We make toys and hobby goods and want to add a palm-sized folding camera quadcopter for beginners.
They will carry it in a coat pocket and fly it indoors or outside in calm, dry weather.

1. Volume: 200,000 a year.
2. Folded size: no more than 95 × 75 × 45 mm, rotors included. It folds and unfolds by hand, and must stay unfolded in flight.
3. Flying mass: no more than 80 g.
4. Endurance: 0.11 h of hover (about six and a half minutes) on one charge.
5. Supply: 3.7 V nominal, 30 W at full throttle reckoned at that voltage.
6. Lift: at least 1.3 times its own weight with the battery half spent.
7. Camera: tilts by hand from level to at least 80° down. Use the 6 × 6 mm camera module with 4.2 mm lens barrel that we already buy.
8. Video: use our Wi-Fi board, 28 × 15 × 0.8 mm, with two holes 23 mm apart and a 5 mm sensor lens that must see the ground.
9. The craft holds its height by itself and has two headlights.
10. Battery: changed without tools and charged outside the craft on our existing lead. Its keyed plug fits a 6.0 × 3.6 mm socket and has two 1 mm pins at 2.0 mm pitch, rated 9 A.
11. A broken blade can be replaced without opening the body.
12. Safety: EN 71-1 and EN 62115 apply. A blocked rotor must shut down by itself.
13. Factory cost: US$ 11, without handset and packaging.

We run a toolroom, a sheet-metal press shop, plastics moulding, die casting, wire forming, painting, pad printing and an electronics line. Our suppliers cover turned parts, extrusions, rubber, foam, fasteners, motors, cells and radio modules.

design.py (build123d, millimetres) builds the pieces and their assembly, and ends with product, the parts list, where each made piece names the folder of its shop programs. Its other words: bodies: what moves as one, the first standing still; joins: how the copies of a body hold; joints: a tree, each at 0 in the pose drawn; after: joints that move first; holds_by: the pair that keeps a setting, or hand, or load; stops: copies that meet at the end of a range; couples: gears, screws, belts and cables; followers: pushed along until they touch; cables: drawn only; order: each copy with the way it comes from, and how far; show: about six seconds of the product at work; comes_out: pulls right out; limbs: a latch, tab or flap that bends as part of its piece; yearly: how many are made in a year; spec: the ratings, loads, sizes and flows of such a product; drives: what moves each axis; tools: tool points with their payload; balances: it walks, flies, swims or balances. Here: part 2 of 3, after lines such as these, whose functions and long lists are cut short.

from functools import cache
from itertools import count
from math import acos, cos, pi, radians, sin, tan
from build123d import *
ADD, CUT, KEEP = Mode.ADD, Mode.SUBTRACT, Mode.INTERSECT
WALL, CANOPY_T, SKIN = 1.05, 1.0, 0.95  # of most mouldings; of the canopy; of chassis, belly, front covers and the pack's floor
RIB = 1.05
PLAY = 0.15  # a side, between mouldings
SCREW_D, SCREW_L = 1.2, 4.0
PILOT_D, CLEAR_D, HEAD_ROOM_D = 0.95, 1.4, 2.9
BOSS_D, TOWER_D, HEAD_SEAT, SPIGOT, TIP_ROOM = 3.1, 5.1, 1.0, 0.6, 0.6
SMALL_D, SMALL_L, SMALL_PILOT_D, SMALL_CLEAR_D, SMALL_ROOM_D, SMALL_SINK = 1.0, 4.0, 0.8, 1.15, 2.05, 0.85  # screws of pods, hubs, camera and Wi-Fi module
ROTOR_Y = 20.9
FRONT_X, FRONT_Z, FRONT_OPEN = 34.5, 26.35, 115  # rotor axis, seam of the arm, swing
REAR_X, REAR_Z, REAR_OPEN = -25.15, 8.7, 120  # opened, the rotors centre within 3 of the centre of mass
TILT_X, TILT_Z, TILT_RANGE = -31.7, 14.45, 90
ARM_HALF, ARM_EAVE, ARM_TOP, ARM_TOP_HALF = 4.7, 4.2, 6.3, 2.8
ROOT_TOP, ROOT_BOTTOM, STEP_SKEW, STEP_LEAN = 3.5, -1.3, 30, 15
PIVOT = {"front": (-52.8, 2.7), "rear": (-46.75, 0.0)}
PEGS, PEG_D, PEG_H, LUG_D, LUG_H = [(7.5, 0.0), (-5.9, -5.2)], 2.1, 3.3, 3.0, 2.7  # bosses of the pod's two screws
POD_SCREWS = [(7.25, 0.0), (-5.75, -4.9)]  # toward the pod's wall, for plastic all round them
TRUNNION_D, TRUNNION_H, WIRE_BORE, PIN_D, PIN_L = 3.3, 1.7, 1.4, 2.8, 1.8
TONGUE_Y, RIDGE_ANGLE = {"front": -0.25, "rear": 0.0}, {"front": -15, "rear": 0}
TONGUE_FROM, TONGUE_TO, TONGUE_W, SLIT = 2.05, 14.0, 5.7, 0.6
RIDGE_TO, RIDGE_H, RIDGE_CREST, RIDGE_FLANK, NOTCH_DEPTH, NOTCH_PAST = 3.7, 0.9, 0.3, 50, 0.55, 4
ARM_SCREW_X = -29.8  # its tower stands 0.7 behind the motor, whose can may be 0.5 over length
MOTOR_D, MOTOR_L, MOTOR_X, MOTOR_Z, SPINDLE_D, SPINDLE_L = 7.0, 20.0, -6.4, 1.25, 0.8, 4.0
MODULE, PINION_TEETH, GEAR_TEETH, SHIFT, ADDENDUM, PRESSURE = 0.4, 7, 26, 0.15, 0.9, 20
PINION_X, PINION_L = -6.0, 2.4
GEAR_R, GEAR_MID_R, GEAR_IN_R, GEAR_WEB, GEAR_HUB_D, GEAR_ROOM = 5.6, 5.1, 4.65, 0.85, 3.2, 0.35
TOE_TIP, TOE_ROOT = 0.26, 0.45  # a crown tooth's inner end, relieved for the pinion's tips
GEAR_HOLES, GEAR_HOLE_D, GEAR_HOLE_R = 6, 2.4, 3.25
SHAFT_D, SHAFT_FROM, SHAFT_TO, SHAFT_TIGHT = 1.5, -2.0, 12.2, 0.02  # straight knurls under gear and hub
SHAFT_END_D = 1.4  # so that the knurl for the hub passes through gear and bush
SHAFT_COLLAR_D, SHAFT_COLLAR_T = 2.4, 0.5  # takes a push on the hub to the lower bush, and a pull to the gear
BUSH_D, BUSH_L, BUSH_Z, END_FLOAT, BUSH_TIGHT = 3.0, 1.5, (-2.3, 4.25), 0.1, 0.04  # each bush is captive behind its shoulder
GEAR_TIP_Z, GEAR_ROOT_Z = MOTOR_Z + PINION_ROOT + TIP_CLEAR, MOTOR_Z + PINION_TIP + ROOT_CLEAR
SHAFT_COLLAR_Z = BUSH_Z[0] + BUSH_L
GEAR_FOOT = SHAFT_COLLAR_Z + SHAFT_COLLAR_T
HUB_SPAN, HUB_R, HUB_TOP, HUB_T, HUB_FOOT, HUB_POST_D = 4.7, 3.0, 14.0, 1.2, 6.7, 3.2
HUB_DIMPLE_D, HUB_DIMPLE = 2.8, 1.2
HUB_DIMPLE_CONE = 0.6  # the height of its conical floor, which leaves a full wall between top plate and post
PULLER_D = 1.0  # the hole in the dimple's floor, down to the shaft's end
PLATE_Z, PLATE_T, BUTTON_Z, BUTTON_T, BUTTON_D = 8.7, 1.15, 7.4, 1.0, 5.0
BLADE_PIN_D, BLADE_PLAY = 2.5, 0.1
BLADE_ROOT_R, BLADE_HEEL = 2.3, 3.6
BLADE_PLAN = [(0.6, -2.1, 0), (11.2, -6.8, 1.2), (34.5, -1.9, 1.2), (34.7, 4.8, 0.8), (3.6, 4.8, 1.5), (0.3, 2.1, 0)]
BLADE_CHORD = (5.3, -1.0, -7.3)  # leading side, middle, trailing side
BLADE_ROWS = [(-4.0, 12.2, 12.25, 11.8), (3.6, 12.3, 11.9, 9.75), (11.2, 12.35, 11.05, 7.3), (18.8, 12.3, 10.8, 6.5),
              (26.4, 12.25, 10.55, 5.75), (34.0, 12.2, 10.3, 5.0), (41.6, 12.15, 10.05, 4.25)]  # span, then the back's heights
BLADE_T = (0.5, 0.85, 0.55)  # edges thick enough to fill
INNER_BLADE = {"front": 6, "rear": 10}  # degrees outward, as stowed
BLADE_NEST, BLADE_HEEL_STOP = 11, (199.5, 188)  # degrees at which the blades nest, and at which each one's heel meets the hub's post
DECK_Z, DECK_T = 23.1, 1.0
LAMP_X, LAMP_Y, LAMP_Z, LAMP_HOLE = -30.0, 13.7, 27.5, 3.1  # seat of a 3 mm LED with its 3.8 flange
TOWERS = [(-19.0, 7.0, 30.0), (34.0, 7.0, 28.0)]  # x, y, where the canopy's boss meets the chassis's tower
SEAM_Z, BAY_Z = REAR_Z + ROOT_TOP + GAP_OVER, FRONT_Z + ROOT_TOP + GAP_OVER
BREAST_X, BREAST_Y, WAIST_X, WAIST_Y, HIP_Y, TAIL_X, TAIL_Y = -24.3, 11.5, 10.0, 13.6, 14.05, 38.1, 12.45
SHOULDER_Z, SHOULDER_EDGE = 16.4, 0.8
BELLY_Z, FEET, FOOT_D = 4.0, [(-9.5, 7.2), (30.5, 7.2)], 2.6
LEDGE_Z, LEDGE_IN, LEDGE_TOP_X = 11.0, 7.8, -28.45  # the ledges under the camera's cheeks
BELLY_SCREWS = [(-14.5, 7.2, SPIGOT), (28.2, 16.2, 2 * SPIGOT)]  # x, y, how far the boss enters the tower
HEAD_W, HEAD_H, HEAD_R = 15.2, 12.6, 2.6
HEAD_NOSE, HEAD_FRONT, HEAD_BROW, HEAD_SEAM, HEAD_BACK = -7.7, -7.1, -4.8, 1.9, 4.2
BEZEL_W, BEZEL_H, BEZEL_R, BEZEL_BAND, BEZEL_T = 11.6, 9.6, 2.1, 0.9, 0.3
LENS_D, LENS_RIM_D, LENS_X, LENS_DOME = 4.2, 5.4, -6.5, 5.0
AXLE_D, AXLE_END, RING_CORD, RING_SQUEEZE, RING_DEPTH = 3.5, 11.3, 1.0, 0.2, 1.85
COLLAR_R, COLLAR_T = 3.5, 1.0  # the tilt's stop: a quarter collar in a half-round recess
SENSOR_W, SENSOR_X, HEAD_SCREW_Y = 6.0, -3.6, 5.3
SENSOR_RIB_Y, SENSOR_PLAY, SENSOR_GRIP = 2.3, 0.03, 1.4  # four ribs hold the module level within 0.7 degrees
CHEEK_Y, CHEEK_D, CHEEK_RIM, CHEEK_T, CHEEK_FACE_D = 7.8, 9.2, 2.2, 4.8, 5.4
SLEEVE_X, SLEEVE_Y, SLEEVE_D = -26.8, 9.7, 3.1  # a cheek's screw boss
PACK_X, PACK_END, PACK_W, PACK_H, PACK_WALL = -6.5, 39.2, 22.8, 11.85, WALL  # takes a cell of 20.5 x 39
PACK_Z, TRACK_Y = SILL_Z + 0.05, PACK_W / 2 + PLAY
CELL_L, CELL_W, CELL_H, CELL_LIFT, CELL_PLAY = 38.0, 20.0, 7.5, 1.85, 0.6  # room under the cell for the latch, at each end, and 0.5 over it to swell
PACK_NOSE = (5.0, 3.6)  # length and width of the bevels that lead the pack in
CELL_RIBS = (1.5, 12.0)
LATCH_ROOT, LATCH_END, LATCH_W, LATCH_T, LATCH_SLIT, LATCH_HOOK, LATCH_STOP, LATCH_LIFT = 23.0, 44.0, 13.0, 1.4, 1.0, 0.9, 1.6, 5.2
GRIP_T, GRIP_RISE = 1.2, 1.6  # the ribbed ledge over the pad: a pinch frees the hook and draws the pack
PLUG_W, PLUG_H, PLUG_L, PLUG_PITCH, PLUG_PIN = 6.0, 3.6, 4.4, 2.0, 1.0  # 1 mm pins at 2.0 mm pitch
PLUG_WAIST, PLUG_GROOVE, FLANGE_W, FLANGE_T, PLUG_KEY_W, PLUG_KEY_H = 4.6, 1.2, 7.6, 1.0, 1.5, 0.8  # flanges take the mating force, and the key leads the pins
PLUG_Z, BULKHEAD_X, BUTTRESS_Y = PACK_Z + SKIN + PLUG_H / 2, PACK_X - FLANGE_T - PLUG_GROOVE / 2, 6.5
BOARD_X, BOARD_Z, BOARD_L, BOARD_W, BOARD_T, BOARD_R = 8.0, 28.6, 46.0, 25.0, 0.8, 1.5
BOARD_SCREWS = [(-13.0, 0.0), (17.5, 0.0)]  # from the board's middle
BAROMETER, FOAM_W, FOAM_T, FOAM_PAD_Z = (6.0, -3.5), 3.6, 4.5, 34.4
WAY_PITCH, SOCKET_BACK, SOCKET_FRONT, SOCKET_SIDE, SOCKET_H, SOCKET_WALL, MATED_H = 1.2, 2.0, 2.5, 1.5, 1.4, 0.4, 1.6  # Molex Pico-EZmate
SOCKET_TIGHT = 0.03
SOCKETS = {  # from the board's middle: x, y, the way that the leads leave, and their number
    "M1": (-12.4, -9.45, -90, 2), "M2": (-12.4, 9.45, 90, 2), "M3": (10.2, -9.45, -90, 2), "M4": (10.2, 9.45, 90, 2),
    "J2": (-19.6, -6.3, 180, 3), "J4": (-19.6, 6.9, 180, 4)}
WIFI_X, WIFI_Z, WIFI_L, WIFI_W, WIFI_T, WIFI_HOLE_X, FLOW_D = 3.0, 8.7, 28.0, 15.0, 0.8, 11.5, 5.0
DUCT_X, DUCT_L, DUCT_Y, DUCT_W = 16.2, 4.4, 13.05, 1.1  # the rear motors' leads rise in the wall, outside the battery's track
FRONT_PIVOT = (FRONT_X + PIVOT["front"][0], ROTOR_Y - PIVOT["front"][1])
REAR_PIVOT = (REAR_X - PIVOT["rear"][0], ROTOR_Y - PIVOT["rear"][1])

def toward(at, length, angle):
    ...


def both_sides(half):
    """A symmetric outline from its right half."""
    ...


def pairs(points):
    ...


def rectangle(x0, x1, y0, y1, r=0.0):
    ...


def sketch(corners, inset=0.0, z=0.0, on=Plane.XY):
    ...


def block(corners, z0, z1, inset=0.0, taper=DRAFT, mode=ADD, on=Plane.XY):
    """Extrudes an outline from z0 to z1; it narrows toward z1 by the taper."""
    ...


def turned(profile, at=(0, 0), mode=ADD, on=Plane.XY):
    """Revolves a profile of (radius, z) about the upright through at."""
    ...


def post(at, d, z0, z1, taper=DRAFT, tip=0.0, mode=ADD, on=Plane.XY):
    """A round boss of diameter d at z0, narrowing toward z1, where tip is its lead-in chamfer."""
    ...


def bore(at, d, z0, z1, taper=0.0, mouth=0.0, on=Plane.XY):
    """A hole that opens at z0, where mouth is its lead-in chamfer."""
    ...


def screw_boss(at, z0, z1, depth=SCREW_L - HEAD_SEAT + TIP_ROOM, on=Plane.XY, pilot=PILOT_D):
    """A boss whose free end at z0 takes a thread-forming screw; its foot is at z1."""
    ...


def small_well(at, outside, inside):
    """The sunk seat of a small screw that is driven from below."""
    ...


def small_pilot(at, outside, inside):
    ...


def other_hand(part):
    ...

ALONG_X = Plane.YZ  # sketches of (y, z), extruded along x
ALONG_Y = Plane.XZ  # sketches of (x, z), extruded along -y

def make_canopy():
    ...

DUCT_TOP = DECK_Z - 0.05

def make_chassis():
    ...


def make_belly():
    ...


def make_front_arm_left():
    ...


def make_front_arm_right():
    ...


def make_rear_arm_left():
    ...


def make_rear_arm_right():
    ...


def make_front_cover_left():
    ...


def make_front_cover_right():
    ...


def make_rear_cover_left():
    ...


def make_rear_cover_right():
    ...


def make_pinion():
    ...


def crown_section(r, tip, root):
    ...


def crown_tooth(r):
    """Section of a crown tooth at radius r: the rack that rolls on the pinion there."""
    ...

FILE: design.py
def make_crown_gear():
    """It sits on the shaft's collar; lift draws its neck against the upper bush. A blocked rotor bends a tooth with 21 MPa."""
    back, neck = GEAR_ROOT_Z + GEAR_WEB, BUSH_Z[1] - END_FLOAT
    with BuildPart() as gear:
        turned([(0, GEAR_FOOT), (GEAR_HUB_D / 2 - 0.1, GEAR_FOOT), (GEAR_HUB_D / 2, GEAR_ROOT_Z), (GEAR_R + 0.04, GEAR_ROOT_Z), (GEAR_R + 0.04, back - 0.4),
                (GEAR_R - 0.4, back), (BUSH_D / 2 - 0.2, back), (BUSH_D / 2 - 0.3, neck), (0, neck)])
        for k in range(GEAR_HOLES):
            bore(toward((0, 0), GEAR_HOLE_R, (k + 0.5) * 360 / GEAR_HOLES), GEAR_HOLE_D, back, GEAR_ROOT_Z, mouth=0.2)
        bore((0, 0), SHAFT_D - SHAFT_TIGHT, GEAR_FOOT, neck, mouth=0.15)
        tooth = loft([crown_section(GEAR_IN_R, TOE_TIP, TOE_ROOT), crown_tooth(GEAR_MID_R), crown_tooth(GEAR_R)], ruled=True, mode=Mode.PRIVATE)
        with PolarLocations(0, GEAR_TEETH, start_angle=180 / GEAR_TEETH):
            add(tooth)
    return gear.part


SHAFT_PROFILE = [(0, SHAFT_FROM), (SHAFT_D / 2 - 0.15, SHAFT_FROM), (SHAFT_D / 2, SHAFT_FROM + 0.2),
                 (SHAFT_D / 2, SHAFT_COLLAR_Z), (SHAFT_COLLAR_D / 2, SHAFT_COLLAR_Z), (SHAFT_COLLAR_D / 2, GEAR_FOOT), (SHAFT_D / 2, GEAR_FOOT),
                 (SHAFT_D / 2, ARM_TOP), (SHAFT_END_D / 2, ARM_TOP + 0.2), (SHAFT_END_D / 2, SHAFT_TO - 0.2), (SHAFT_END_D / 2 - 0.15, SHAFT_TO), (0, SHAFT_TO)]


def make_rotor_shaft():
    with BuildPart() as shaft:
        turned(SHAFT_PROFILE)
    return shaft.part


def make_bush():
    with BuildPart() as bush:
        post((0, 0), BUSH_D, 0, BUSH_L, 0)
        chamfer(bush.edges().filter_by(GeomType.CIRCLE), 0.1)
        bore((0, 0), SHAFT_D + 0.03, 0, BUSH_L)
    return bush.part


def make_motor():
    """The can, with its front face at z = 0."""
    with BuildPart() as can:
        post((0, 0), MOTOR_D, -MOTOR_L, 0, 0, tip=0.2)
        bore((0, 0), SPINDLE_D + 0.04, 0, 1 - MOTOR_L)
    return can.part


def make_motor_shaft():
    with BuildPart() as spindle:
        post((0, 0), SPINDLE_D, 1.05 - MOTOR_L, SPINDLE_L, 0, tip=0.1)
        post((0, 0), 1.6, 0.05, 0.25, 0)
    return spindle.part


# ---- Rotors

HUB_PLAN = rectangle(-HUB_R, HUB_R, -HUB_SPAN - HUB_R, HUB_SPAN + HUB_R, HUB_R)
BLADE_PIVOTS = [(0, -HUB_SPAN), (0, HUB_SPAN)]


def make_hub():
    """Pushed on the shaft; a puller's pin through its centre hole draws it off, and the blades' screws are then free."""
    under, floor = HUB_TOP - HUB_T, HUB_TOP - HUB_DIMPLE
    with BuildPart() as hub:
        block(HUB_PLAN, under, HUB_TOP, taper=0)
        fillet(hub.faces().sort_by(Axis.Z)[-1].edges(), 0.25)
        turned([(0, under), (HUB_POST_D / 2 + 0.15, under), (HUB_POST_D / 2 + 0.1, PLATE_Z + PLATE_T), (HUB_POST_D / 2, PLATE_Z + PLATE_T), (HUB_POST_D / 2 - 0.04, HUB_FOOT), (0, HUB_FOOT)])
        for at in BLADE_PIVOTS:
            post(at, BLADE_PIN_D, under, PLATE_Z + PLATE_T, 0.6, tip=0.15)
            small_pilot(at, BUTTON_Z, PLATE_Z + PLATE_T)
        turned([(0, HUB_TOP), (HUB_DIMPLE_D / 2, HUB_TOP), (HUB_DIMPLE_D / 2, floor + HUB_DIMPLE_CONE), (PULLER_D / 2, floor), (0, floor)], mode=CUT)
        bore((0, 0), SHAFT_END_D - SHAFT_TIGHT, HUB_FOOT, SHAFT_TO, mouth=0.2)
        bore((0, 0), PULLER_D, SHAFT_TO, HUB_TOP)
    return hub.part


def make_hub_plate():
    with BuildPart() as plate:
        block(HUB_PLAN, PLATE_Z, PLATE_Z + PLATE_T, taper=0)
        bore((0, 0), HUB_POST_D + PLAY, PLATE_Z + PLATE_T, PLATE_Z)
        for at in BLADE_PIVOTS:
            bore(at, SMALL_CLEAR_D, PLATE_Z + PLATE_T, PLATE_Z)
    return plate.part


def make_hub_button():
    """The cup washer of a blade's screw."""
    with BuildPart() as button:
        turned([(0, BUTTON_Z), (BUTTON_D / 2, BUTTON_Z), (BUTTON_D / 2, BUTTON_Z + BUTTON_T), (BUTTON_D / 2 - 0.5, BUTTON_Z + BUTTON_T), (BUTTON_D / 2 - 0.6, PLATE_Z), (0, PLATE_Z)])
        small_well((0, 0), BUTTON_Z, PLATE_Z)
    return button.part


def camber(row, depth):
    """The line across the blade at one row, at this share of its thickness under the back."""
    (u, *heights), (lead, middle, trail) = row, BLADE_CHORD
    a, b, c = (Vector(u, v, z - depth * t) for v, z, t in zip((lead, middle, trail), heights, BLADE_T))
    return Edge.make_bezier(a, b * 2 - (a + c) / 2, c)


@cache
def blade():
    """A blade along +x with its leading edge toward +y, as an anticlockwise rotor takes it."""
    z0, z1 = PLATE_Z + PLATE_T + BLADE_PLAY, HUB_TOP - HUB_T - BLADE_PLAY
    sections = []
    for row in BLADE_ROWS:
        back, face = camber(row, 0), camber(row, 1)
        sections.append(Face(Wire([back, Edge.make_line(back @ 1, face @ 1), face, Edge.make_line(face @ 0, back @ 0)])))
    with BuildPart() as wing:
        loft(sections)
        block(BLADE_PLAN, 0, HUB_TOP, taper=0, mode=KEEP)
        block([(-BLADE_ROOT_R, -BLADE_ROOT_R, BLADE_ROOT_R), (1.6, -BLADE_ROOT_R, 2), (BLADE_HEEL, 0, 2), (1.6, BLADE_ROOT_R, 2), (-BLADE_ROOT_R, BLADE_ROOT_R, BLADE_ROOT_R)], z0, z1, taper=0)
        bore((0, 0), BLADE_PIN_D + 2 * BLADE_PLAY, z1, z0, mouth=0.2)
    return wing.part


def make_blade_ccw():
    return blade()


def make_blade_cw():
    return other_hand(blade())


# ---- Camera

HEAD_PLAN = rectangle(-HEAD_W / 2, HEAD_W / 2, -HEAD_H / 2, HEAD_H / 2, HEAD_R)
BEZEL_PLAN = rectangle(-BEZEL_W / 2, BEZEL_W / 2, -BEZEL_H / 2, BEZEL_H / 2, BEZEL_R)
BACK_ROOM = rectangle(-3.2, 3.2, -HEAD_H / 2 + 2.3, HEAD_H / 2 - 2.3, 1.0)
HEAD_SCREWS = [(-HEAD_SCREW_Y, 0), (HEAD_SCREW_Y, 0)]


def head_room(inset, mode):
    loft([sketch(BEZEL_PLAN, inset - 0.7, HEAD_FRONT + inset, ALONG_X), sketch(HEAD_PLAN, inset + 0.12, HEAD_BROW + 0.3 * inset, ALONG_X), sketch(HEAD_PLAN, inset + 0.03, HEAD_SEAM, ALONG_X)], ruled=True, mode=mode)


def make_camera_shell():
    with BuildPart() as bosses:
        for y, z in HEAD_SCREWS:
            block(rectangle(y, 2 * y, z - 1.1, z + 1.1), HEAD_FRONT, HEAD_SEAM, taper=0.6, on=ALONG_X)
            screw_boss((y, z), HEAD_SEAM, HEAD_FRONT, HEAD_SEAM - HEAD_FRONT - 3 * WALL, ALONG_X, SMALL_PILOT_D)
        seat, side = SENSOR_X - 1, SENSOR_W / 2 + SENSOR_PLAY
        rib = [(HEAD_FRONT, 1.5), (seat, 1.5), (seat, side), (seat + SENSOR_GRIP - 0.3, side), (seat + SENSOR_GRIP, side + 0.3), (seat + SENSOR_GRIP, HEAD_H / 2), (HEAD_FRONT, HEAD_H / 2)]
        for way in (-1, 1):
            for y in (-SENSOR_RIB_Y, SENSOR_RIB_Y):
                block([(x, way * z, 0) for x, z in rib], y - RIB / 2, y + RIB / 2, taper=0, on=ALONG_Y)
        head_room(WALL / 2, KEEP)
    with BuildPart() as shell:
        loft([sketch(BEZEL_PLAN, -0.15, HEAD_NOSE, ALONG_X), *(sketch(HEAD_PLAN, inset, x, ALONG_X) for x, inset in ((HEAD_BROW, 0.08), (0, 0), (HEAD_SEAM, 0.03)))], ruled=True)
        block(BEZEL_PLAN, HEAD_NOSE, HEAD_FRONT, BEZEL_BAND, 5, CUT, ALONG_X)
        head_room(WALL, CUT)
        add(bosses.part)
        post((0, 0), LENS_D + 2.2, HEAD_FRONT + WALL, SENSOR_X - 1, on=ALONG_X)
        bore((0, 0), LENS_D + 0.1, HEAD_FRONT, SENSOR_X - 1, mouth=(LENS_RIM_D - LENS_D) / 2, on=ALONG_X)
        for way in (-1, 1):
            post((0, 0), AXLE_D, way * (HEAD_W / 2 - 0.5), way * AXLE_END, 0, tip=0.3, on=ALONG_Y)
            block([(0, 0, 0), (0, COLLAR_R, 0), (-COLLAR_R, COLLAR_R, COLLAR_R), (-COLLAR_R, 0, 0)], way * (HEAD_W / 2 - 0.5), way * (CHEEK_Y + COLLAR_T), taper=0, on=ALONG_Y)
    return shell.part


def make_camera_back():
    with BuildPart() as back:
        block(HEAD_PLAN, HEAD_SEAM, HEAD_BACK, 0.03, on=ALONG_X)
        block([(0, -HEAD_H / 2 - 0.3, 0), (HEAD_BACK, -HEAD_H / 2 - 0.3, 2.4), (HEAD_BACK, HEAD_H / 2 + 0.3, 2.4), (0, HEAD_H / 2 + 0.3, 0)], -10, 10, taper=0, mode=KEEP, on=ALONG_Y)
        block(BACK_ROOM, HEAD_SEAM, HEAD_BACK - WALL, mode=CUT, on=ALONG_X)
        for way in (-1, 1):
            block(rectangle(-4.5, 4.5, way * (HEAD_H / 2 - WALL - PLAY - RIB), way * (HEAD_H / 2 - WALL - PLAY)), HEAD_SEAM, HEAD_SEAM - 0.8, taper=0, on=ALONG_X)  # locating lips
        for at in HEAD_SCREWS:
            bore(at, SMALL_ROOM_D, HEAD_BACK, HEAD_SEAM + HEAD_SEAT, on=ALONG_X)
            bore(at, SMALL_CLEAR_D, HEAD_SEAM + HEAD_SEAT, HEAD_SEAM, on=ALONG_X)
        block(rectangle(-2.3, 2.3, -0.6, 0.6, 0.4), HEAD_SEAM, HEAD_BACK, taper=0, mode=CUT, on=ALONG_X)  # way of the flat cable
    return back.part


def make_bezel():
    with BuildPart() as bezel:
        block(BEZEL_PLAN, HEAD_NOSE, HEAD_NOSE - BEZEL_T, taper=0, on=ALONG_X)
        block(BEZEL_PLAN, HEAD_NOSE, HEAD_NOSE - BEZEL_T, BEZEL_BAND, 0, CUT, ALONG_X)
    return bezel.part


def make_camera_module():
    with BuildPart() as sensor:
        block(rectangle(-SENSOR_W / 2, SENSOR_W / 2, -SENSOR_W / 2, SENSOR_W / 2), SENSOR_X - 1, SENSOR_X + 1.5, taper=0, on=ALONG_X)
        post((0, 0), LENS_D, SENSOR_X - 1, LENS_X, 0, on=ALONG_X)
    return sensor.part


def make_camera_lens():
    with BuildPart() as lens:
        post((0, 0), LENS_D - 0.3, LENS_X, HEAD_FRONT - 1, 0, on=ALONG_X)
        with Locations((HEAD_FRONT + LENS_DOME - 0.1, 0, 0)):
            Sphere(LENS_DOME, mode=KEEP)
    return lens.part


def make_cheek():
    """Its axis is z, its inner face z = 0; the sleeve lies toward +x and stands along y."""
    x, z, half = SLEEVE_X - TILT_X, SLEEVE_Y - CHEEK_Y, TILT_Z - LEDGE_Z
    room, end = COLLAR_R + PLAY, BREAST_X - 0.1 - TILT_X
    with BuildPart() as cheek:
        turned([(0, 0), (CHEEK_D / 2 - 0.05, 0), (CHEEK_D / 2, z), (CHEEK_D / 2, CHEEK_RIM), (CHEEK_FACE_D / 2, CHEEK_T), (0, CHEEK_T)])
        post((x, z), SLEEVE_D, -half, half, 0, on=ALONG_Y)
        block(rectangle(x, end, z - 1.1, z + 1.1), -half, half, taper=0, on=ALONG_Y)
        block([(0, -room, 0), (0, room, 0), (-room, room, room), (-room, -room, room)], 0, COLLAR_T + 0.2, taper=0, mode=CUT)
        bore((0, 0), AXLE_D + 2 * (RING_CORD - RING_SQUEEZE), 0, RING_DEPTH + RING_CORD / 2 + 0.15, mouth=0.2)
        bore((0, 0), AXLE_D + 0.2, 0, AXLE_END - CHEEK_Y + 0.2)
        for way in (-1, 1):
            bore((x, z), PILOT_D, way * half, 0, mouth=0.4, on=ALONG_Y)
    return cheek.part


def make_friction_ring():
    with BuildPart() as ring:
        Torus((AXLE_D + RING_CORD) / 2, RING_CORD / 2)
    return ring.part


# ---- Battery, boards and bought parts

PACK_PLAN = both_sides([(PACK_X, PACK_W / 2 - PACK_NOSE[1], 1.5), (PACK_X + PACK_NOSE[0], PACK_W / 2, 1.5), (PACK_END, PACK_W / 2, 1.2)])
CELL_X = PACK_END - PACK_WALL - CELL_PLAY - CELL_L


@cache
def case_notches():
    foot = PACK_Z + SKIN
    with BuildPart() as notches:
        block(rectangle(PACK_X - 1, PACK_X + 1.5, -PLUG_W / 2, PLUG_W / 2), foot, foot + PLUG_H + 0.05, -0.1)
        block(rectangle(PACK_END - 1.5, PACK_END + 1, -LATCH_W / 2, LATCH_W / 2), foot, foot + LATCH_STOP, -0.3)  # stops the latch short of the cell
    return notches.part


def grip_z(x):
    """Underside of the ledge over the latch's pad."""
    return PACK_Z + SKIN + LATCH_STOP + GRIP_RISE * (x - PACK_END) / (LATCH_END - PACK_END)


def make_battery_case():
    foot, top, root = PACK_Z + SKIN, PACK_Z + PACK_H, PACK_END - PACK_WALL / 2
    with BuildPart() as case:
        block(PACK_PLAN, foot, top, taper=0.55)
        chamfer(case.faces().sort_by(Axis.Z)[-1].edges(), 0.3)
        block(PACK_PLAN, foot, top - PACK_WALL, PACK_WALL, 0.55, CUT)
        ribs = [(x - dx, grip_z(x - dx) + GRIP_T + dz, 0) for x in (LATCH_END, LATCH_END - 2) for dx, dz in ((0.2, 0.3), (0.7, 0.45), (1.0, 0))]
        block([(root, grip_z(PACK_END), 0), (PACK_END, grip_z(PACK_END), 0), (LATCH_END, grip_z(LATCH_END), 0), (LATCH_END, grip_z(LATCH_END) + GRIP_T, 0), *ribs[:3],
               (LATCH_END - 2, grip_z(LATCH_END - 2) + GRIP_T, 0), *ribs[3:], (root, grip_z(PACK_END) + GRIP_T, 0)], -LATCH_W / 2, LATCH_W / 2, taper=0, on=ALONG_Y)
        add(case_notches(), mode=CUT)
    return case.part


def make_battery_floor():
    top, wide, hook, inside = PACK_Z + SKIN, LATCH_W / 2, TAIL_X - SKIN - PLAY, PACK_W / 2 - PACK_WALL - 0.1
    under, bed, beam = top - LATCH_T, top + CELL_LIFT, wide + LATCH_SLIT + 0.1
    with BuildPart() as floor:
        block(PACK_PLAN, PACK_Z, top, taper=0)
        # a ladder of ribs carries the cell, locates the case and stiffens the latch's root
        for x in (*CELL_RIBS, LATCH_ROOT - RIB):
            block(rectangle(x, x + RIB, -inside, inside), top, bed, taper=0)
        for way in (-1, 1):
            block(rectangle(LATCH_ROOT - RIB, PACK_END - PACK_WALL - 0.1, way * beam, way * (beam + RIB)), top, bed, taper=0)
            block(rectangle(PACK_END - 4, PACK_END - 4 + RIB, way * beam, way * inside), top, bed, taper=0)
            block(rectangle(CELL_RIBS[-1], LATCH_ROOT, way * wide / 2, way * (wide / 2 + RIB)), top, bed, taper=0)
            block(rectangle(LATCH_ROOT, PACK_END + 1, way * wide, way * (wide + LATCH_SLIT)), PACK_Z, top, taper=0, mode=CUT)
        block(rectangle(PACK_X + PLUG_L, CELL_X - CELL_PLAY, -PLUG_W, PLUG_W), top, top + PLUG_H + 1.2, taper=0.55)  # backs the socket and shields the cell
        # the latch: a tongue with a hook that catches the belly's rear wall, and a finger pad
        block([(LATCH_ROOT - 4, PACK_Z, 0), (LATCH_ROOT - 2, under, 0), (hook - 3, under, 0), (hook - 0.5, under - LATCH_HOOK, 0), (hook, under - LATCH_HOOK, 0), (hook, under, 0),
               (LATCH_END - 1, under, 0), (LATCH_END - 1, under - 0.8, 0), (LATCH_END, under - 0.8, 0), (LATCH_END, top, 0), (LATCH_ROOT - 4, top, 0)], -wide, wide, taper=0, on=ALONG_Y)
    return floor.part


def make_cell():
    z = PACK_Z + SKIN + CELL_LIFT
    with BuildPart() as cell:
        block(rectangle(-CELL_W / 2, CELL_W / 2, z, z + CELL_H, 0.6), CELL_X, CELL_X + CELL_L, taper=0, on=ALONG_X)
    return cell.part


PLUG_PLAN, WAIST_PLAN, FLANGE_PLAN = (rectangle(-w / 2, w / 2, PLUG_Z - PLUG_H / 2, PLUG_Z + PLUG_H / 2) for w in (PLUG_W, PLUG_WAIST, FLANGE_W))
PLUG_KEY = rectangle(-PLUG_KEY_W / 2, PLUG_KEY_W / 2, PLUG_Z + PLUG_H / 2 - PLUG_KEY_H, PLUG_Z + PLUG_H / 2)
PLUG_PINS = [(-PLUG_PITCH / 2, PLUG_Z), (PLUG_PITCH / 2, PLUG_Z)]
PLUG_TAIL = PACK_X - 2 * FLANGE_T - PLUG_GROOVE - 1.3


def make_battery_socket():
    """Its shoulders lie behind the case's wall; the keyway lets craft and charging lead in one way round only."""
    with BuildPart() as socket:
        block(PLUG_PLAN, PACK_X + 0.1, PACK_X + PLUG_L, taper=0, on=ALONG_X)
        block(FLANGE_PLAN, PACK_X + PACK_WALL + 0.1, PACK_X + PLUG_L, taper=0, on=ALONG_X)
        block(PLUG_KEY, PACK_X, PACK_X + 4, -0.1, 0, CUT, ALONG_X)
        for at in PLUG_PINS:
            bore(at, PLUG_PIN + 0.02, PACK_X + 0.1, PACK_X + 3.6, mouth=0.35, on=ALONG_X)
    return socket.part


def make_battery_plug():
    with BuildPart() as plug:
        block(WAIST_PLAN, BULKHEAD_X - PLUG_GROOVE / 2, BULKHEAD_X + PLUG_GROOVE / 2, taper=0, on=ALONG_X)
        for way in (-1, 1):
            block(FLANGE_PLAN, BULKHEAD_X + way * PLUG_GROOVE / 2, BULKHEAD_X + way * (PLUG_GROOVE / 2 + FLANGE_T), taper=0, on=ALONG_X)
        block(PLUG_KEY, PACK_X, PACK_X + 3.8, taper=0, on=ALONG_X)
        chamfer(plug.faces().sort_by(Axis.X)[-1].edges(), 0.3)
        for at in PLUG_PINS:
            post(at, PLUG_PIN, PLUG_TAIL, PACK_X + 3.2, 0, tip=0.15, on=ALONG_X)
    return plug.part


def socket_half(ways):
    return SOCKET_SIDE + WAY_PITCH * (ways - 1) / 2


def lead_plug_plan(ways):
    """One corner is cut off as the key; the leads leave toward +x."""
    back, front, half = SOCKET_WALL - SOCKET_BACK, SOCKET_FRONT - SOCKET_WALL, socket_half(ways) - SOCKET_WALL
    return [(back, -half, 0), (front, -half, 0), (front, half, 0), (back + 0.8, half, 0), (back, half - 0.8, 0)]


def lead_socket(ways):
    """A socket on the flight board, which takes its plug from above."""
    half = socket_half(ways)
    with BuildPart() as socket:
        block(rectangle(-SOCKET_BACK, SOCKET_FRONT, -half, half), 0, SOCKET_H, taper=0)
        block(lead_plug_plan(ways), SOCKET_WALL, SOCKET_H, taper=0, mode=CUT)
        block(rectangle(0, SOCKET_FRONT, 1 - half, half - 1), SOCKET_H / 2, SOCKET_H, taper=0, mode=CUT)
    return socket.part


def lead_plug(ways):
    with BuildPart() as plug:
        block(lead_plug_plan(ways), SOCKET_WALL, MATED_H, -SOCKET_TIGHT / 2, 0)
        chamfer(plug.faces().sort_by(Axis.Z)[0].edges(), 0.1)
    return plug.part


def make_motor_socket():
    return lead_socket(2)


def make_motor_plug():
    return lead_plug(2)


def make_wifi_socket():
    return lead_socket(3)


def make_wifi_plug():
    return lead_plug(3)


def make_lamp_socket():
    return lead_socket(4)


def make_lamp_plug():
    return lead_plug(4)


def make_flight_board():
    with BuildPart() as board:
        block(rectangle(-BOARD_L / 2, BOARD_L / 2, -BOARD_W / 2, BOARD_W / 2, BOARD_R), 0, BOARD_T, taper=0)
        for at in BOARD_SCREWS:
            bore(at, CLEAR_D, 0, BOARD_T)
    return board.part


FOAM_PLAN = rectangle(-FOAM_W / 2, FOAM_W / 2, -FOAM_W / 2, FOAM_W / 2, 0.5)


def make_barometer_foam():
    """Keeps the rotors' wash off the barometer, on whose lid it presses 0.45; it sticks to a ring under the roof."""
    with BuildPart() as foam:
        block(FOAM_PLAN, 0, FOAM_T, taper=0)
    return foam.part


def make_wifi_module():
    with BuildPart() as module:
        block(rectangle(-WIFI_L / 2, WIFI_L / 2, -WIFI_W / 2, WIFI_W / 2, 1.0), 0, WIFI_T, taper=0)
        block(rectangle(-7, 7, -6, 6, 0.5), WIFI_T, WIFI_T + 1.2, taper=0)  # shield can
        block(rectangle(-WIFI_L / 2, 2.6 - WIFI_L / 2, 1.6, 6.1), WIFI_T, WIFI_T + 1.8, taper=0)  # three-pin socket
        block(rectangle(-3, 3, -3, 3), 0, -2, taper=0)  # optical flow sensor
        post((0, 0), FLOW_D, -2, BELLY_Z + 0.15 - WIFI_Z, 0, tip=0.3)
        for x in (-WIFI_HOLE_X, WIFI_HOLE_X):
            bore((x, 0), SMALL_CLEAR_D, 0, WIFI_T)
    return module.part


def make_headlight():
    with BuildPart() as lamp:
        post((0, 0), 3.8, 0, 1, 0)
        post((0, 0), 3.0, 1, 3.66, 0)
        with Locations((0, 0, 3.66)):
            Sphere(1.5)
        for x in (-1.27, 1.27):
            block(rectangle(x - 0.25, x + 0.25, -0.25, 0.25), 0, -4, taper=0)
    return lamp.part


def tapping_screw(d, length):
    """A pan head with a cross, in the standard's proportions."""
    with BuildPart() as screw:
        turned([(0, -length), (0.1 * d, -length), (d / 2, 0.8 * d - length), (d / 2, 0), (0.95 * d, 0), (0.95 * d, 0.48 * d), (0.65 * d, 0.83 * d), (0, 0.83 * d)])
        for x, y in ((0.5 * d, 0.1 * d), (0.1 * d, 0.5 * d)):
            block(rectangle(-x, x, -y, y), 0.83 * d, 0.4 * d, taper=0, mode=CUT)
    return screw.part


def make_screw():
    return tapping_screw(SCREW_D, SCREW_L)


def make_small_screw():
    return tapping_screw(SMALL_D, SMALL_L)


# ---- Places

CORNERS = {"front left": ("front", -1), "front right": ("front", 1), "rear left": ("rear", -1), "rear right": ("rear", 1)}
ARM_AT = {name: Location((FRONT_X, side * ROTOR_Y, FRONT_Z)) if kind == "front" else Location((REAR_X, side * ROTOR_Y, REAR_Z), (0, 0, 180)) for name, (kind, side) in CORNERS.items()}
HAND = {"front left": 1, "front right": -1, "rear left": -1, "rear right": 1}  # 1: the arm as drawn, and a clockwise rotor
MOTOR_AT = Location(Plane((MOTOR_X, 0, MOTOR_Z), x_dir=(0, 0, 1), z_dir=(1, 0, 0)))
CAMERA_AT = Location((TILT_X, 0, TILT_Z))
SOCKET_AT = {name: Location((BOARD_X + x, y, BOARD_Z + BOARD_T), (0, 0, way)) for name, (x, y, way, _) in SOCKETS.items()}
UPWARD = Location((0, 0, 0), (180, 0, 0))  # a screw that is driven from below


def blade_at(name, inner):
    way = HAND[name] * (1 if inner else -1)
    return ARM_AT[name] * Location((0, way * HUB_SPAN, 0), (0, 0, 180 + inner * HAND[name] * INNER_BLADE[CORNERS[name][0]]))


def cheek_at(side, out=0.0):
    return Location(Plane((TILT_X, side * (CHEEK_Y + out), TILT_Z), x_dir=(1, 0, 0), z_dir=(0, side, 0)))

SCREW_PLACES = {
    "arm": [place * Location((ARM_SCREW_X, 0, -SPIGOT - HEAD_SEAT)) * UPWARD for place in ARM_AT.values()],
    "board": [Location((BOARD_X + x, y, BOARD_Z + BOARD_T)) for x, y in BOARD_SCREWS],
    "canopy": [Location((x, y, z - HEAD_SEAT)) * UPWARD for x, y, z in pairs(TOWERS)],
    "belly": [Location((x, y, SEAM_Z - spigot - HEAD_SEAT)) * UPWARD for x, y, spigot in pairs(BELLY_SCREWS)],
    "cheek": [Location((x, y, LEDGE_Z - HEAD_SEAT)) * UPWARD for x, y in pairs([(SLEEVE_X, SLEEVE_Y)])],
}
SMALL_PLACES = {
    "corners": [ARM_AT[name] * Location((x, y * HAND[name], z + SMALL_SINK)) * UPWARD
                for name in CORNERS for points, z in ((POD_SCREWS, -LUG_H), (BLADE_PIVOTS, BUTTON_Z)) for x, y in points],
    "wifi": [Location((WIFI_X + x, 0, WIFI_Z + WIFI_T)) for x in (-WIFI_HOLE_X, WIFI_HOLE_X)],
    "camera": [CAMERA_AT * Location((HEAD_SEAM + HEAD_SEAT, y, z), (0, 90, 0)) for y, z in HEAD_SCREWS],
}

if __name__ == "__main__":
    motor, spindle, pinion, gear, shaft, bush = make_motor(), make_motor_shaft(), make_pinion(), make_crown_gear(), make_rotor_shaft(), make_bush()
    hub, plate, button, cheek, ring, lamp = make_hub(), make_hub_plate(), make_hub_button(), make_cheek(), make_friction_ring(), make_headlight()
    screw, small_screw, motor_socket, motor_plug = make_screw(), make_small_screw(), make_motor_socket(), make_motor_plug()
    dark = [name for name in CORNERS if name != "front right"]
    assembly = Compound(children=[
        Location() * make_chassis(),  # Chassis-1
        Location() * make_canopy(),  # Canopy-1
        Location() * make_belly(),  # Belly-1
        ARM_AT["front left"] * make_front_arm_left(),  # Front arm left-1
        ARM_AT["front right"] * make_front_arm_right(),  # Front arm right-1
        ARM_AT["rear left"] * make_rear_arm_left(),  # Rear arm left-1
        ARM_AT["rear right"] * make_rear_arm_right(),  # Rear arm right-1
        ARM_AT["front left"] * make_front_cover_left(),  # Front cover left-1
        ARM_AT["front right"] * make_front_cover_right(),  # Front cover right-1
        ARM_AT["rear left"] * make_rear_cover_left(),  # Rear cover left-1
        ARM_AT["rear right"] * make_rear_cover_right(),  # Rear cover right-1
        *[place * MOTOR_AT * motor for place in ARM_AT.values()],  # Motor
        *[place * MOTOR_AT * spindle for place in ARM_AT.values()],  # Motor shaft
        *[place * MOTOR_AT * Location((0, 0, PINION_X - MOTOR_X)) * pinion for place in ARM_AT.values()],  # Pinion
        *[place * gear for place in ARM_AT.values()],  # Crown gear
        *[place * shaft for place in ARM_AT.values()],  # Rotor shaft
        *[place * Location((0, 0, z)) * bush for place in ARM_AT.values() for z in BUSH_Z],  # Bush
        *[place * hub for place in ARM_AT.values()],  # Hub
        *[ARM_AT[name] * plate for name in dark],  # Hub plate
        ARM_AT["front right"] * plate,  # Orange hub plate-1
        *[ARM_AT[name] * Location(at) * button for name in dark for at in BLADE_PIVOTS],  # Hub button
        *[ARM_AT["front right"] * Location(at) * button for at in BLADE_PIVOTS],  # Orange hub button
        *[blade_at(name, inner) * make_blade_cw() for name in CORNERS if HAND[name] > 0 for inner in (0, 1)],  # Blade CW
        *[blade_at(name, inner) * make_blade_ccw() for name in CORNERS if HAND[name] < 0 for inner in (0, 1)],  # Blade CCW
        CAMERA_AT * make_camera_shell(),  # Camera shell-1
        CAMERA_AT * make_camera_back(),  # Camera back-1
        CAMERA_AT * make_bezel(),  # Bezel-1
        CAMERA_AT * make_camera_module(),  # Camera module-1
        CAMERA_AT * make_camera_lens(),  # Camera lens-1
        *[cheek_at(side) * cheek for side in (-1, 1)],  # Cheek
        *[cheek_at(side, RING_DEPTH) * ring for side in (-1, 1)],  # Friction ring
        Location() * make_battery_case(),  # Battery case-1
        Location() * make_battery_floor(),  # Battery floor-1
        Location() * make_cell(),  # Cell-1
        Location() * make_battery_socket(),  # Battery socket-1
        Location() * make_battery_plug(),  # Battery plug-1
        Location((BOARD_X, 0, BOARD_Z)) * make_flight_board(),  # Flight board-1
        *[SOCKET_AT[f"M{k}"] * motor_socket for k in range(1, 5)],  # Motor socket
        *[SOCKET_AT[f"M{k}"] * motor_plug for k in range(1, 5)],  # Motor plug
        SOCKET_AT["J2"] * make_wifi_socket(),  # WiFi socket-1
        SOCKET_AT["J2"] * make_wifi_plug(),  # WiFi plug-1
        SOCKET_AT["J4"] * make_lamp_socket(),  # Lamp socket-1
        SOCKET_AT["J4"] * make_lamp_plug(),  # Lamp plug-1
        Location((BOARD_X + BAROMETER[0], BAROMETER[1], FOAM_PAD_Z - FOAM_T)) * make_barometer_foam(),  # Barometer foam-1
        Location((WIFI_X, 0, WIFI_Z)) * make_wifi_module(),  # WiFi module-1
        *[Location(Plane((LAMP_X + 1, side * LAMP_Y, LAMP_Z), x_dir=(0, 0, 1), z_dir=(-1, 0, 0))) * lamp for side in (-1, 1)],  # Headlight
        *[place * screw for places in SCREW_PLACES.values() for place in places],  # Screw
        *[place * small_screw for places in SMALL_PLACES.values() for place in places],  # Small screw
    ])


# ---- Circuit
# Rail VBAT: the cell, 3.7 V (3.3 to 4.2), 3.8 A in hover and 8 A at full throttle, through the keyed two-pin plug to J1, and no further than the switches Q7 and Q8.
# The cell's 10 A protection board is its fuse; the pack is charged outside the craft, by a USB lead with the same keyed plug.
# Rail VSW: VBAT behind Q7 (15 A); it feeds the four motors, the Wi-Fi module (J2, 0.25 A) and the headlights.
# Rail 3V0: from the regulator U5 behind its own switch Q8, 40 mA; controller, inertial sensor, barometer and radio, all on the flight board.
# Motors front left, front right, rear left, rear right: 1.2 A each in hover and 1.9 A at full throttle, MOSFETs Q1 to Q4 (20 A), two leads each to the 3 A sockets M1 to M4.
# A blocked motor would draw up to 6.6 A: the controller ramps every start, reads the shunt R16, and cuts all four after 20 ms over what their duty should draw.
# Headlights: 10 mA each, transistor Q5, two leads each to the socket J4. Camera: a flat cable to the Wi-Fi module.
# Power key: SW1 turns Q7 and Q8 on and Q6 holds them. A second press resets the controller through R17 and C16, whatever its program does:
# the pull-downs stop the motors at once, and Q7 cuts their rail as the key is let go. No brakes, encoders or fan.
# All sockets lie on top of the flight board and take their plugs from above; the lamps' leads let the canopy lie beside the craft.
# A motor's crimped leads go through the trunnion, and at the rear also up the duct, before their plug is clipped on.
# Only the battery plug's two leads and the antenna are soldered, from above.

PADS = {"J1": [(-20.5, -1.45), (-20.5, 1.45)], "J3": [(19.2, 6.0)]}  # the wires' holes, from the board's middle, pin 1 first
UP, DOWN, AFT, AHEAD = [0, 0, 1], [0, 0, -1], [1, 0, 0], [-1, 0, 0]


def in_arm(name, x, y, z):
    """A point of an arm, in the product."""
    return [round(v, 3) for v in (ARM_AT[name] * Location((x, y * HAND[name], z))).position]


def along_arm(name, x, y, z):
    return [round(a - b, 3) for a, b in zip(in_arm(name, x, y, z), in_arm(name, 0, 0, 0))]


def pad(plug, pin, on_top):
    x, y = PADS[plug][pin]
    return ["body", [BOARD_X + x, y, BOARD_Z + BOARD_T * on_top], DOWN if on_top else UP]


def way_in(name, pin, out=0.0, up=0.0):
    """Where a lead enters its plug on the flight board; with out and up."""
    _, _, way, ways = SOCKETS[name]
    at = SOCKET_AT[name] * Location((SOCKET_FRONT - SOCKET_WALL + out, (pin - (ways - 1) / 2) * WAY_PITCH, MATED_H - 0.5 + up))
    return ["body", [round(v, 3) for v in at.position], [round(v, 3) for v in (*toward((0, 0), -1, way), 0)]]


def motor_lead(name, plug, pin):
    """From the motor's tail round the screw boss, up through the trunnion and in to the board; at the rear by way of the duct."""
    kind, side = CORNERS[name]
    (px, py), way, link = PIVOT[kind], (2 * pin - 1) * (1 if kind == "front" else -1), f"{name} arm"
    (x, y), gap = (FRONT_PIVOT if kind == "front" else REAR_PIVOT), 0.32 * way
    lane = gap if kind == "front" else -gap
    inside = [((MOTOR_X - MOTOR_L, 1.9 * way, MOTOR_Z), (-1, 0, 0)), ((ARM_SCREW_X, 2.5 * way, MOTOR_Z), (-1, 0, 0)), ((px + 8, py / 2 + way, 1.4), (-1, py / 14, 0)),
              ((px + 2.2, py + gap, 1.25), (-1, 0, 0)), *(((px + lane * 0.7, py + gap * 0.7, z), (0, 0, 1)) for z in (ROOT_TOP - WALL, ROOT_TOP + TRUNNION_H))]
    through = [[link, in_arm(name, *at), along_arm(name, *to)] for at, to in inside]
    gate, end = (FRONT_Z if kind == "front" else REAR_Z) + ROOT_TOP + TRUNNION_H + 0.8, way_in(plug, pin)
    ex, _, ez = end[1]
    if kind == "front":
        out = 0.35 if ex > SOCKET_AT[plug].position.X else -0.35
        through += [["body", [x + 2.4, side * (y + out), gate - 0.2], AFT], ["body", [x + 7, side * (y - 2 + out), gate - 0.6], [1, -side, -0.3]],
                    ["body", [ex - 1.8, side * (13.5 + out), ez + 0.4], AFT]]
    else:
        aft = ex - SOCKET_AT[plug].position.X
        through += [["body", [x + aft / 2, side * (y - 2.4), gate], [0, -side, 0]], ["body", [DUCT_X + 1.5 + aft, side * (DUCT_Y + 2), gate - 1.4], [-0.7, -side, 0]],
                    *(["body", [DUCT_X + aft, side * DUCT_Y, z], UP] for z in (SHOULDER_Z - SKIN, DUCT_TOP)), ["body", [ex - 0.5, side * (DUCT_Y + 0.3), ez - 1.7], UP]]
    colours = ("red", "blue") if HAND[name] > 0 else ("white", "black")
    return {"d": 0.55, "finish": f"{colours[pin]} plastic", "through": through + [end]}


def lamp_lead(side, pin):
    """From an LED's leg to the lamps' plug, with a loop in the nose that lets the canopy off."""
    way = 1 - side + pin
    z, end, level = LAMP_Z + 1.27 * (1 - 2 * pin), way_in("J4", way), 29.2 + 0.6 * way
    loop = [([-27.5, side * 8.0, level], [-1, -side, 0]), ([-32, side * 4.5, level], [0, -side, 0]), ([-35.5, -side * 3.0, level], [0, -side, 0]), ([-31.5, -side * 7.0, level], AFT),
            ([-25, -side * 3.0, level], [1, side, 0]), ([-19, 3.3 - 0.6 * way, 31.2], AFT)]
    return {"d": 0.5, "finish": ("black plastic", "red plastic")[pin], "through": [
        ["body", [LAMP_X + 5, side * LAMP_Y, z], [0.3, -side, 0]], *(["body", at, to] for at, to in loop), [*way_in("J4", way, 1.2, 0.5)[:2], [0.5, 1, -0.3]], end]}


def battery_lead(pin):
    """From the plug's tail, with slack in the breast, through the hatch and up into the board."""
    (y, z), end = PLUG_PINS[pin], pad("J1", pin, False)
    return {"d": 1.1, "finish": ("red plastic", "black plastic")[pin], "through": [
        ["body", [PLUG_TAIL, y, z], AHEAD], ["body", [-14.8, 1.4 * y, 18.0], UP], ["body", [end[1][0] - 0.6, end[1][1], DECK_Z], UP], end]}


def wifi_lead(pin):
    """From the module in the belly, through the hatch and round the board's front edge."""
    start = [WIFI_X - WIFI_L / 2 + 0.6, 2.6 + 1.25 * pin, WIFI_Z + WIFI_T + 1.8]
    return {"d": 0.6, "finish": ("red plastic", "black plastic", "yellow plastic")[pin], "through": [
        ["body", start, UP], ["body", [-13.5, 2.8 + 0.7 * pin, 14.5], [-1, 0, 0.5]], ["body", [-17.2, 1.5 - 0.8 * pin, 20.5], [0, -0.5, 1]], ["body", [-17.0, -0.5 - 0.8 * pin, DECK_Z + DECK_T], UP],
        ["body", [-16.0, -2.0 - 0.8 * pin, BOARD_Z + BOARD_T], [0, -0.7, 1]], [*way_in("J2", pin, 1.2, 0.3)[:2], [0.5, -1, 0]], way_in("J2", pin)]}


CABLES = [
    *(motor_lead(name, f"M{k}", pin) for k, name in enumerate(CORNERS, 1) for pin in (0, 1)),
    *(lamp_lead(side, pin) for side in (-1, 1) for pin in (0, 1)),
    *(battery_lead(pin) for pin in (0, 1)),
    *(wifi_lead(pin) for pin in range(3)),
    *({"d": 1.0, "finish": ("red plastic", "black plastic")[pin], "through": [["battery", [CELL_X, 3 * y, 20.2], AHEAD], ["battery", [PACK_X + 2.4, 1.6 * y, z + PLUG_H / 2], DOWN]]}
      for pin, (y, z) in enumerate(PLUG_PINS)),
    {"d": 0.2, "finish": "#b5651d plastic", "through": [  # the camera's flat cable, with a loop for the tilt
        ["camera", [TILT_X + SENSOR_X + 1.5, 0, TILT_Z], AFT], ["camera", [TILT_X + HEAD_BACK, 0, TILT_Z], AFT], ["body", [-25.8, 0, 13.1], DOWN],
        ["body", [BREAST_X + 0.5, 0, SEAM_Z - 0.6], AFT], ["body", [-22, 0, 13.5], UP], ["body", [-22, 0, 19.5], UP], ["body", [-20.4, 0, 21.1], AFT],
        ["body", [-18.8, 0, 19.5], DOWN], ["body", [-18, 0, 13.5], [0.3, 0, -1]], ["body", [WIFI_X - WIFI_L / 2, 0, WIFI_Z + WIFI_T / 2], AFT]]},
    {"d": 0.5, "finish": "white plastic", "through": [  # quarter-wave antenna
        ["body", pad("J3", 0, True)[1], UP], ["body", [30.2, 2.0, 31.6], [0, -1, 0]], ["body", [29.8, -6, 31.6], [0, -1, 0]], ["body", [24.5, -12, 31.6], AHEAD], ["body", [16, -12.6, 31.6], AHEAD]]},
]

# ---- Product

ORANGE, DARK = "#f8661f plastic", "#2e2f31 plastic"
NUMBER = {name: k + 1 for k, name in enumerate(CORNERS)}
SCREWS = {}
for piece, uses in (("Screw", SCREW_PLACES), ("Small screw", SMALL_PLACES)):
    numbers = count(1)
    SCREWS |= {use: [f"{piece}-{next(numbers)}" for _ in places] for use, places in uses.items()}


def moulded(name, finish, material="ABS", folder=None):
    return {name: {"folder": folder or name.lower().replace(" ", "_"), "material": material, "finish": finish}}


def copies(name):
    """The copies at one corner, by their job."""
    k, (kind, side) = NUMBER[name], name.split()
    orange, n = name == "front right", k - (k > 2)
    hand, first = ("CW" if HAND[name] > 0 else "CCW"), 1 if kind == "front" else 3
    small = SCREWS["corners"][4 * k - 4:4 * k]
    return dict(arm=f"{kind.title()} arm {side}-1", cover=f"{kind.title()} cover {side}-1", motor=f"Motor-{k}", spindle=f"Motor shaft-{k}", pinion=f"Pinion-{k}",
                gear=f"Crown gear-{k}", shaft=f"Rotor shaft-{k}", bushes=[f"Bush-{2 * k - 1}", f"Bush-{2 * k}"], hub=f"Hub-{k}",
                screws=[SCREWS["arm"][k - 1], *small[:2]], hub_screws=small[2:],
                plate="Orange hub plate-1" if orange else f"Hub plate-{n}", blades=[f"Blade {hand}-{first + i}" for i in (0, 1)],
                buttons=[f"Orange hub button-{i}" if orange else f"Hub button-{2 * n - 2 + i}" for i in (1, 2)])


BODIES, JOINS, JOINTS, STOPS, COUPLES, DRIVES, LIMBS, FOLLOWERS, ARM_STEPS, ROTOR_STEPS = {"body": ["Chassis-1"]}, [], [], [], [], [], [], [], {}, {}
for name, (kind, side) in CORNERS.items():
    c, front, link = copies(name), kind == "front", f"{name} arm"
    swing, ear, (px, py) = (FRONT_OPEN if front else REAR_OPEN), ("Chassis-1" if front else "Belly-1"), PIVOT[kind]
    nested, heeled = INNER_BLADE[kind] - BLADE_NEST, [at + i * INNER_BLADE[kind] for i, at in enumerate(BLADE_HEEL_STOP)]
    unfolded = {f"{name.replace('rear', 'front')} fold": FRONT_OPEN, f"{name} fold": swing}
    opened = {**unfolded, **{f"{name} blade {i + 1}": 90 + i * INNER_BLADE[kind] for i in (0, 1)}}
    BODIES |= {link: [c["arm"], c["cover"], c["motor"], *c["screws"], *c["bushes"]], f"{name} armature": [c["spindle"], c["pinion"]],
               f"{name} propeller": [c["shaft"], c["gear"], c["hub"], c["plate"], *c["buttons"], *c["hub_screws"]], **{f"{name} wing {i + 1}": [c["blades"][i]] for i in (0, 1)}}
    JOINS += [[c["bushes"][0], c["cover"], "press"], [c["bushes"][1], c["arm"], "press"], [c["motor"], c["arm"], "glue"],  # silicone, which peels for a change
              [c["pinion"], c["spindle"], "press"], [c["gear"], c["shaft"], "press"], [c["hub"], c["shaft"], "press"]]  # all on knurls, which are drawn plain
    JOINTS += [
        {"name": f"{name} fold", "type": "hinge", "on": "body", "moves": link, "at": in_arm(name, px, py, 0), "axis": [0, 0, -HAND[name]], "range": [0, swing], "holds_by": [c["cover"], ear]},
        {"name": f"{name} rotor", "type": "hinge", "on": link, "moves": f"{name} propeller", "at": in_arm(name, 0, 0, 0), "axis": [0, 0, -HAND[name]], "after": opened},
        {"name": f"{name} motor", "type": "hinge", "on": link, "moves": f"{name} armature", "at": in_arm(name, MOTOR_X, 0, MOTOR_Z), "axis": along_arm(name, -HAND[name], 0, 0)},
        *({"name": f"{name} blade {i + 1}", "type": "hinge", "on": f"{name} propeller", "moves": f"{name} wing {i + 1}", "at": in_arm(name, 0, (2 * i - 1) * HUB_SPAN, HUB_TOP - 3),
           "axis": [0, 0, HAND[name] * (1 - 2 * i)], "range": [nested, heeled[i]], "after": unfolded, "holds_by": "load"} for i in (0, 1))]  # they swing freely, and spin holds them out
    STOPS += [{"joint": f"{name} fold", "at": 0, "between": [c["arm"], ear]}, {"joint": f"{name} fold", "at": swing, "between": [c["arm"], "Canopy-1" if front else ear]}]
    STOPS += [{"joint": f"{name} blade {i + 1}", "at": at, "between": [c["blades"][i], other]} for i in (0, 1) for at, other in ((nested, c["blades"][1 - i]), (heeled[i], c["hub"]))]
    COUPLES.append({"follows": f"{name} motor", "drive": f"{name} rotor", "ratio": GEAR_TEETH / PINION_TEETH, "between": [c["pinion"], c["gear"]]})
    # The motor (0.5 ohm, 0.6 mN m an ampere) bears 1.4 A for a flight and 1.9 A for seconds; the gearing passes on 85 %.
    # A rotor takes 2.0 mN m at 8,000 rpm, and lifts 0.24 N at 9,600. In hover the winding loses 0.7 W, and the can warms by 30 K.
    # Behind 0.085 ohm of cell, plug, switch and shunt and 0.055 of leads, the four lift 1.8 times the weight on a full cell and 1.5 times on a half-spent one.
    DRIVES.append({"joint": f"{name} rotor", "by": [c["motor"], c["spindle"]], "rated": 0.0026, "peak": 0.0036, "speed": 57600, "brake": False})
    y, half = (py + TONGUE_Y[kind]) * HAND[name], (TONGUE_W + SLIT) / 2
    LIMBS.append({"name": f"{name} detent", "of": c["cover"], "box": [[px + TONGUE_FROM - SLIT / 2, y - half, ROOT_BOTTOM - RIDGE_H - 0.2], [px + TONGUE_TO - 0.1, y + half, 0.2]],
                  "at": in_arm(name, px + TONGUE_TO, py + TONGUE_Y[kind], ROOT_BOTTOM / 2), "axis": along_arm(name, 0, HAND[name], 0), "range": [0, 4.2]})
    FOLLOWERS.append({"joint": f"{name} detent", "between": [f"{name} detent", ear], "toward": -1})
    below, above = {"from": DOWN, "travel": 20}, {"from": UP, "travel": 20}
    ARM_STEPS[name] = [
        {"group": f"{name} gear", "steps": [{"put": [c["shaft"]]}, {"put": [c["gear"]], **above}]},
        {"group": f"{name} motor", "steps": [{"put": [c["motor"], c["spindle"]]}, {"put": [c["pinion"]], "from": along_arm(name, 1, 0, 0), "travel": 6}]},
        {"group": f"{name} cover", "steps": [{"put": [c["cover"]]}, {"put": [c["bushes"][0]], **above}]},
        {"group": link, "steps": [{"put": [c["arm"]]}, {"put": [c["bushes"][1]], **below}, {"put": [f"@{name} gear"], **below}, {"put": [f"@{name} motor"], **below},
                                  {"put": [f"@{name} cover"], **below}, {"put": c["screws"], **below}]}]
    ROTOR_STEPS[name] = {"group": f"{name} rotor", "steps": [{"put": [c["hub"]]}, *({"put": [copy], **below} for copy in (*c["blades"], c["plate"])), {"put": c["buttons"], **below},
                                                             {"put": c["hub_screws"], **below}]}
    if not front:
        ARM_STEPS[name][-1]["steps"].append({"put": [f"@{name} rotor"], **above})

FRONTS, REARS = list(CORNERS)[:2], list(CORNERS)[2:]
BOARD_SOCKETS, BOARD_PLUGS = ([*(f"Motor {half}-{k}" for k in NUMBER.values()), f"WiFi {half}-1", f"Lamp {half}-1"] for half in ("socket", "plug"))

product = {
    "name": "Folding camera quadcopter",
    "yearly": 200000,
    "pieces": {
        **{key: value for name in ("Chassis", "Canopy", "Belly", "Cheek", "Battery case", "Battery floor", *(f"{end} {half} {side}" for end in ("Front", "Rear") for half in ("arm", "cover") for side in ("left", "right")))
           for key, value in moulded(name, ORANGE).items()},
        **moulded("Hub", DARK, "PA6"), **moulded("Hub plate", DARK), **moulded("Hub button", DARK),
        **moulded("Orange hub plate", ORANGE, folder="hub_plate"), **moulded("Orange hub button", ORANGE, folder="hub_button"),
        **moulded("Blade CW", DARK, "PA6"), **moulded("Blade CCW", DARK, "PA6"),
        **moulded("Pinion", "white plastic", "PA6"), **moulded("Crown gear", ORANGE, "acetal (POM)"),
        **moulded("Camera shell", DARK), **moulded("Camera back", DARK),
        "Bezel": {"folder": "bezel", "material": "aluminium 5052-H32", "finish": "aluminium"},
        "Rotor shaft": {"folder": "rotor_shaft", "material": "stainless steel 304", "finish": "stainless steel"},
        "Flight board": {"folder": "flight_board", "material": "FR4", "finish": "green plastic"},
        "Barometer foam": {"folder": "barometer_foam", "material": "foam", "finish": "black foam"},
        "Motor": {"bought": "coreless DC motor 720, 3.7 V 58000 rpm 7 W, knurled shaft", "finish": "nickel", "material": "steel", "grams": 3.4},
        "Motor shaft": {"bought": "coreless DC motor 720, 3.7 V 58000 rpm 7 W, knurled shaft", "finish": "steel", "material": "steel", "grams": 0.09},
        "Bush": {"bought": "sintered bronze bush 1.5 x 3 x 1.5", "finish": "bronze", "material": "sintered bronze", "grams": 0.055},
        "Friction ring": {"bought": "ORING 3.5x1"},
        "Camera module": {"bought": "camera module 6 x 6 mm, 2.8 V, with lens and flat cable", "finish": "black plastic", "material": "plastic", "grams": 0.25},
        "Camera lens": {"bought": "camera module 6 x 6 mm, 2.8 V, with lens and flat cable", "finish": "#51689b plastic", "material": "acrylic", "grams": 0.05},
        "WiFi module": {"bought": "Wi-Fi video module 3.7 V 0.8 W with optical flow sensor", "finish": "green plastic", "material": "FR4", "grams": 2.0},
        "Cell": {"bought": "lithium polymer cell 752035, 3.7 V 500 mAh 25C, with 10 A protection board and thermistor", "finish": "aluminium", "material": "lithium polymer", "grams": 12.0},
        "Battery socket": {"bought": "battery socket, keyed, 2 pins at 2.0 mm, 9 A", "finish": "black plastic", "material": "PA6", "grams": 0.15},
        "Battery plug": {"bought": "battery plug, keyed and flanged, 2 pins at 2.0 mm, 9 A", "finish": "black plastic", "material": "PA6", "grams": 0.15},
        **{f"{use} {half}": {"bought": f"Pico-EZmate {half}, keyed, {ways} ways at 1.2 mm, 3 A", "finish": colour, "material": "PA6", "grams": 0.012 * ways}
           for use, ways in (("Motor", 2), ("WiFi", 3), ("Lamp", 4)) for half, colour in (("socket", "white plastic"), ("plug", "black plastic"))},
        "Headlight": {"bought": "LED 3", "finish": "clear"},
        "Screw": {"bought": f"TAPPING {SCREW_D:g}x{SCREW_L:g}"},
        "Small screw": {"bought": f"TAPPING {SMALL_D:g}x{SMALL_L:g}"},
    },
    "bodies": BODIES | {
        "camera": ["Camera shell-1", "Camera back-1", "Bezel-1", "Camera module-1", "Camera lens-1", *SCREWS["camera"]],
        "battery": ["Battery case-1", "Battery floor-1", "Cell-1", "Battery socket-1"]},
    "joins": JOINS + [
        ["Bezel-1", "Camera shell-1", "glue"], ["Camera module-1", "Camera shell-1", "glue"],
        ["Camera lens-1", "Camera module-1", "glue"],  # the module comes with its lens set and sealed
        ["Headlight-1", "Canopy-1", "glue"], ["Headlight-2", "Canopy-1", "glue"], ["Barometer foam-1", "Canopy-1", "glue"],
        ["Battery plug-1", "Chassis-1", "glue"], ["Battery socket-1", "Battery floor-1", "glue"],  # their flanges take the mating force
        *([socket, "Flight board-1", "solder"] for socket in BOARD_SOCKETS), *([plug, socket, "press"] for plug, socket in zip(BOARD_PLUGS, BOARD_SOCKETS)),
        ["Cell-1", "Battery floor-1", "glue"],  # double-sided tape on the ribs
        ["Battery floor-1", "Battery case-1", "weld"]],  # ultrasonic, on an energy director too fine to draw
    "joints": JOINTS + [
        {"name": "camera tilt", "type": "hinge", "on": "body", "moves": "camera", "at": [TILT_X, 0, TILT_Z], "axis": [0, -1, 0], "range": [0, TILT_RANGE], "holds_by": ["Friction ring-1", "Camera shell-1"]},
        {"name": "battery slide", "type": "slide", "on": "body", "moves": "battery", "at": [PACK_END, 0, PLUG_Z], "axis": AFT, "range": [0, 46], "comes_out": True, "after": {"battery latch": LATCH_LIFT}}],
    "stops": STOPS + [
        *({"joint": "camera tilt", "at": at, "between": ["Camera shell-1", "Cheek-1"]} for at in (0, TILT_RANGE)),
        {"joint": "battery slide", "at": 0, "between": ["Battery case-1", "Chassis-1"]}],
    "couples": COUPLES,
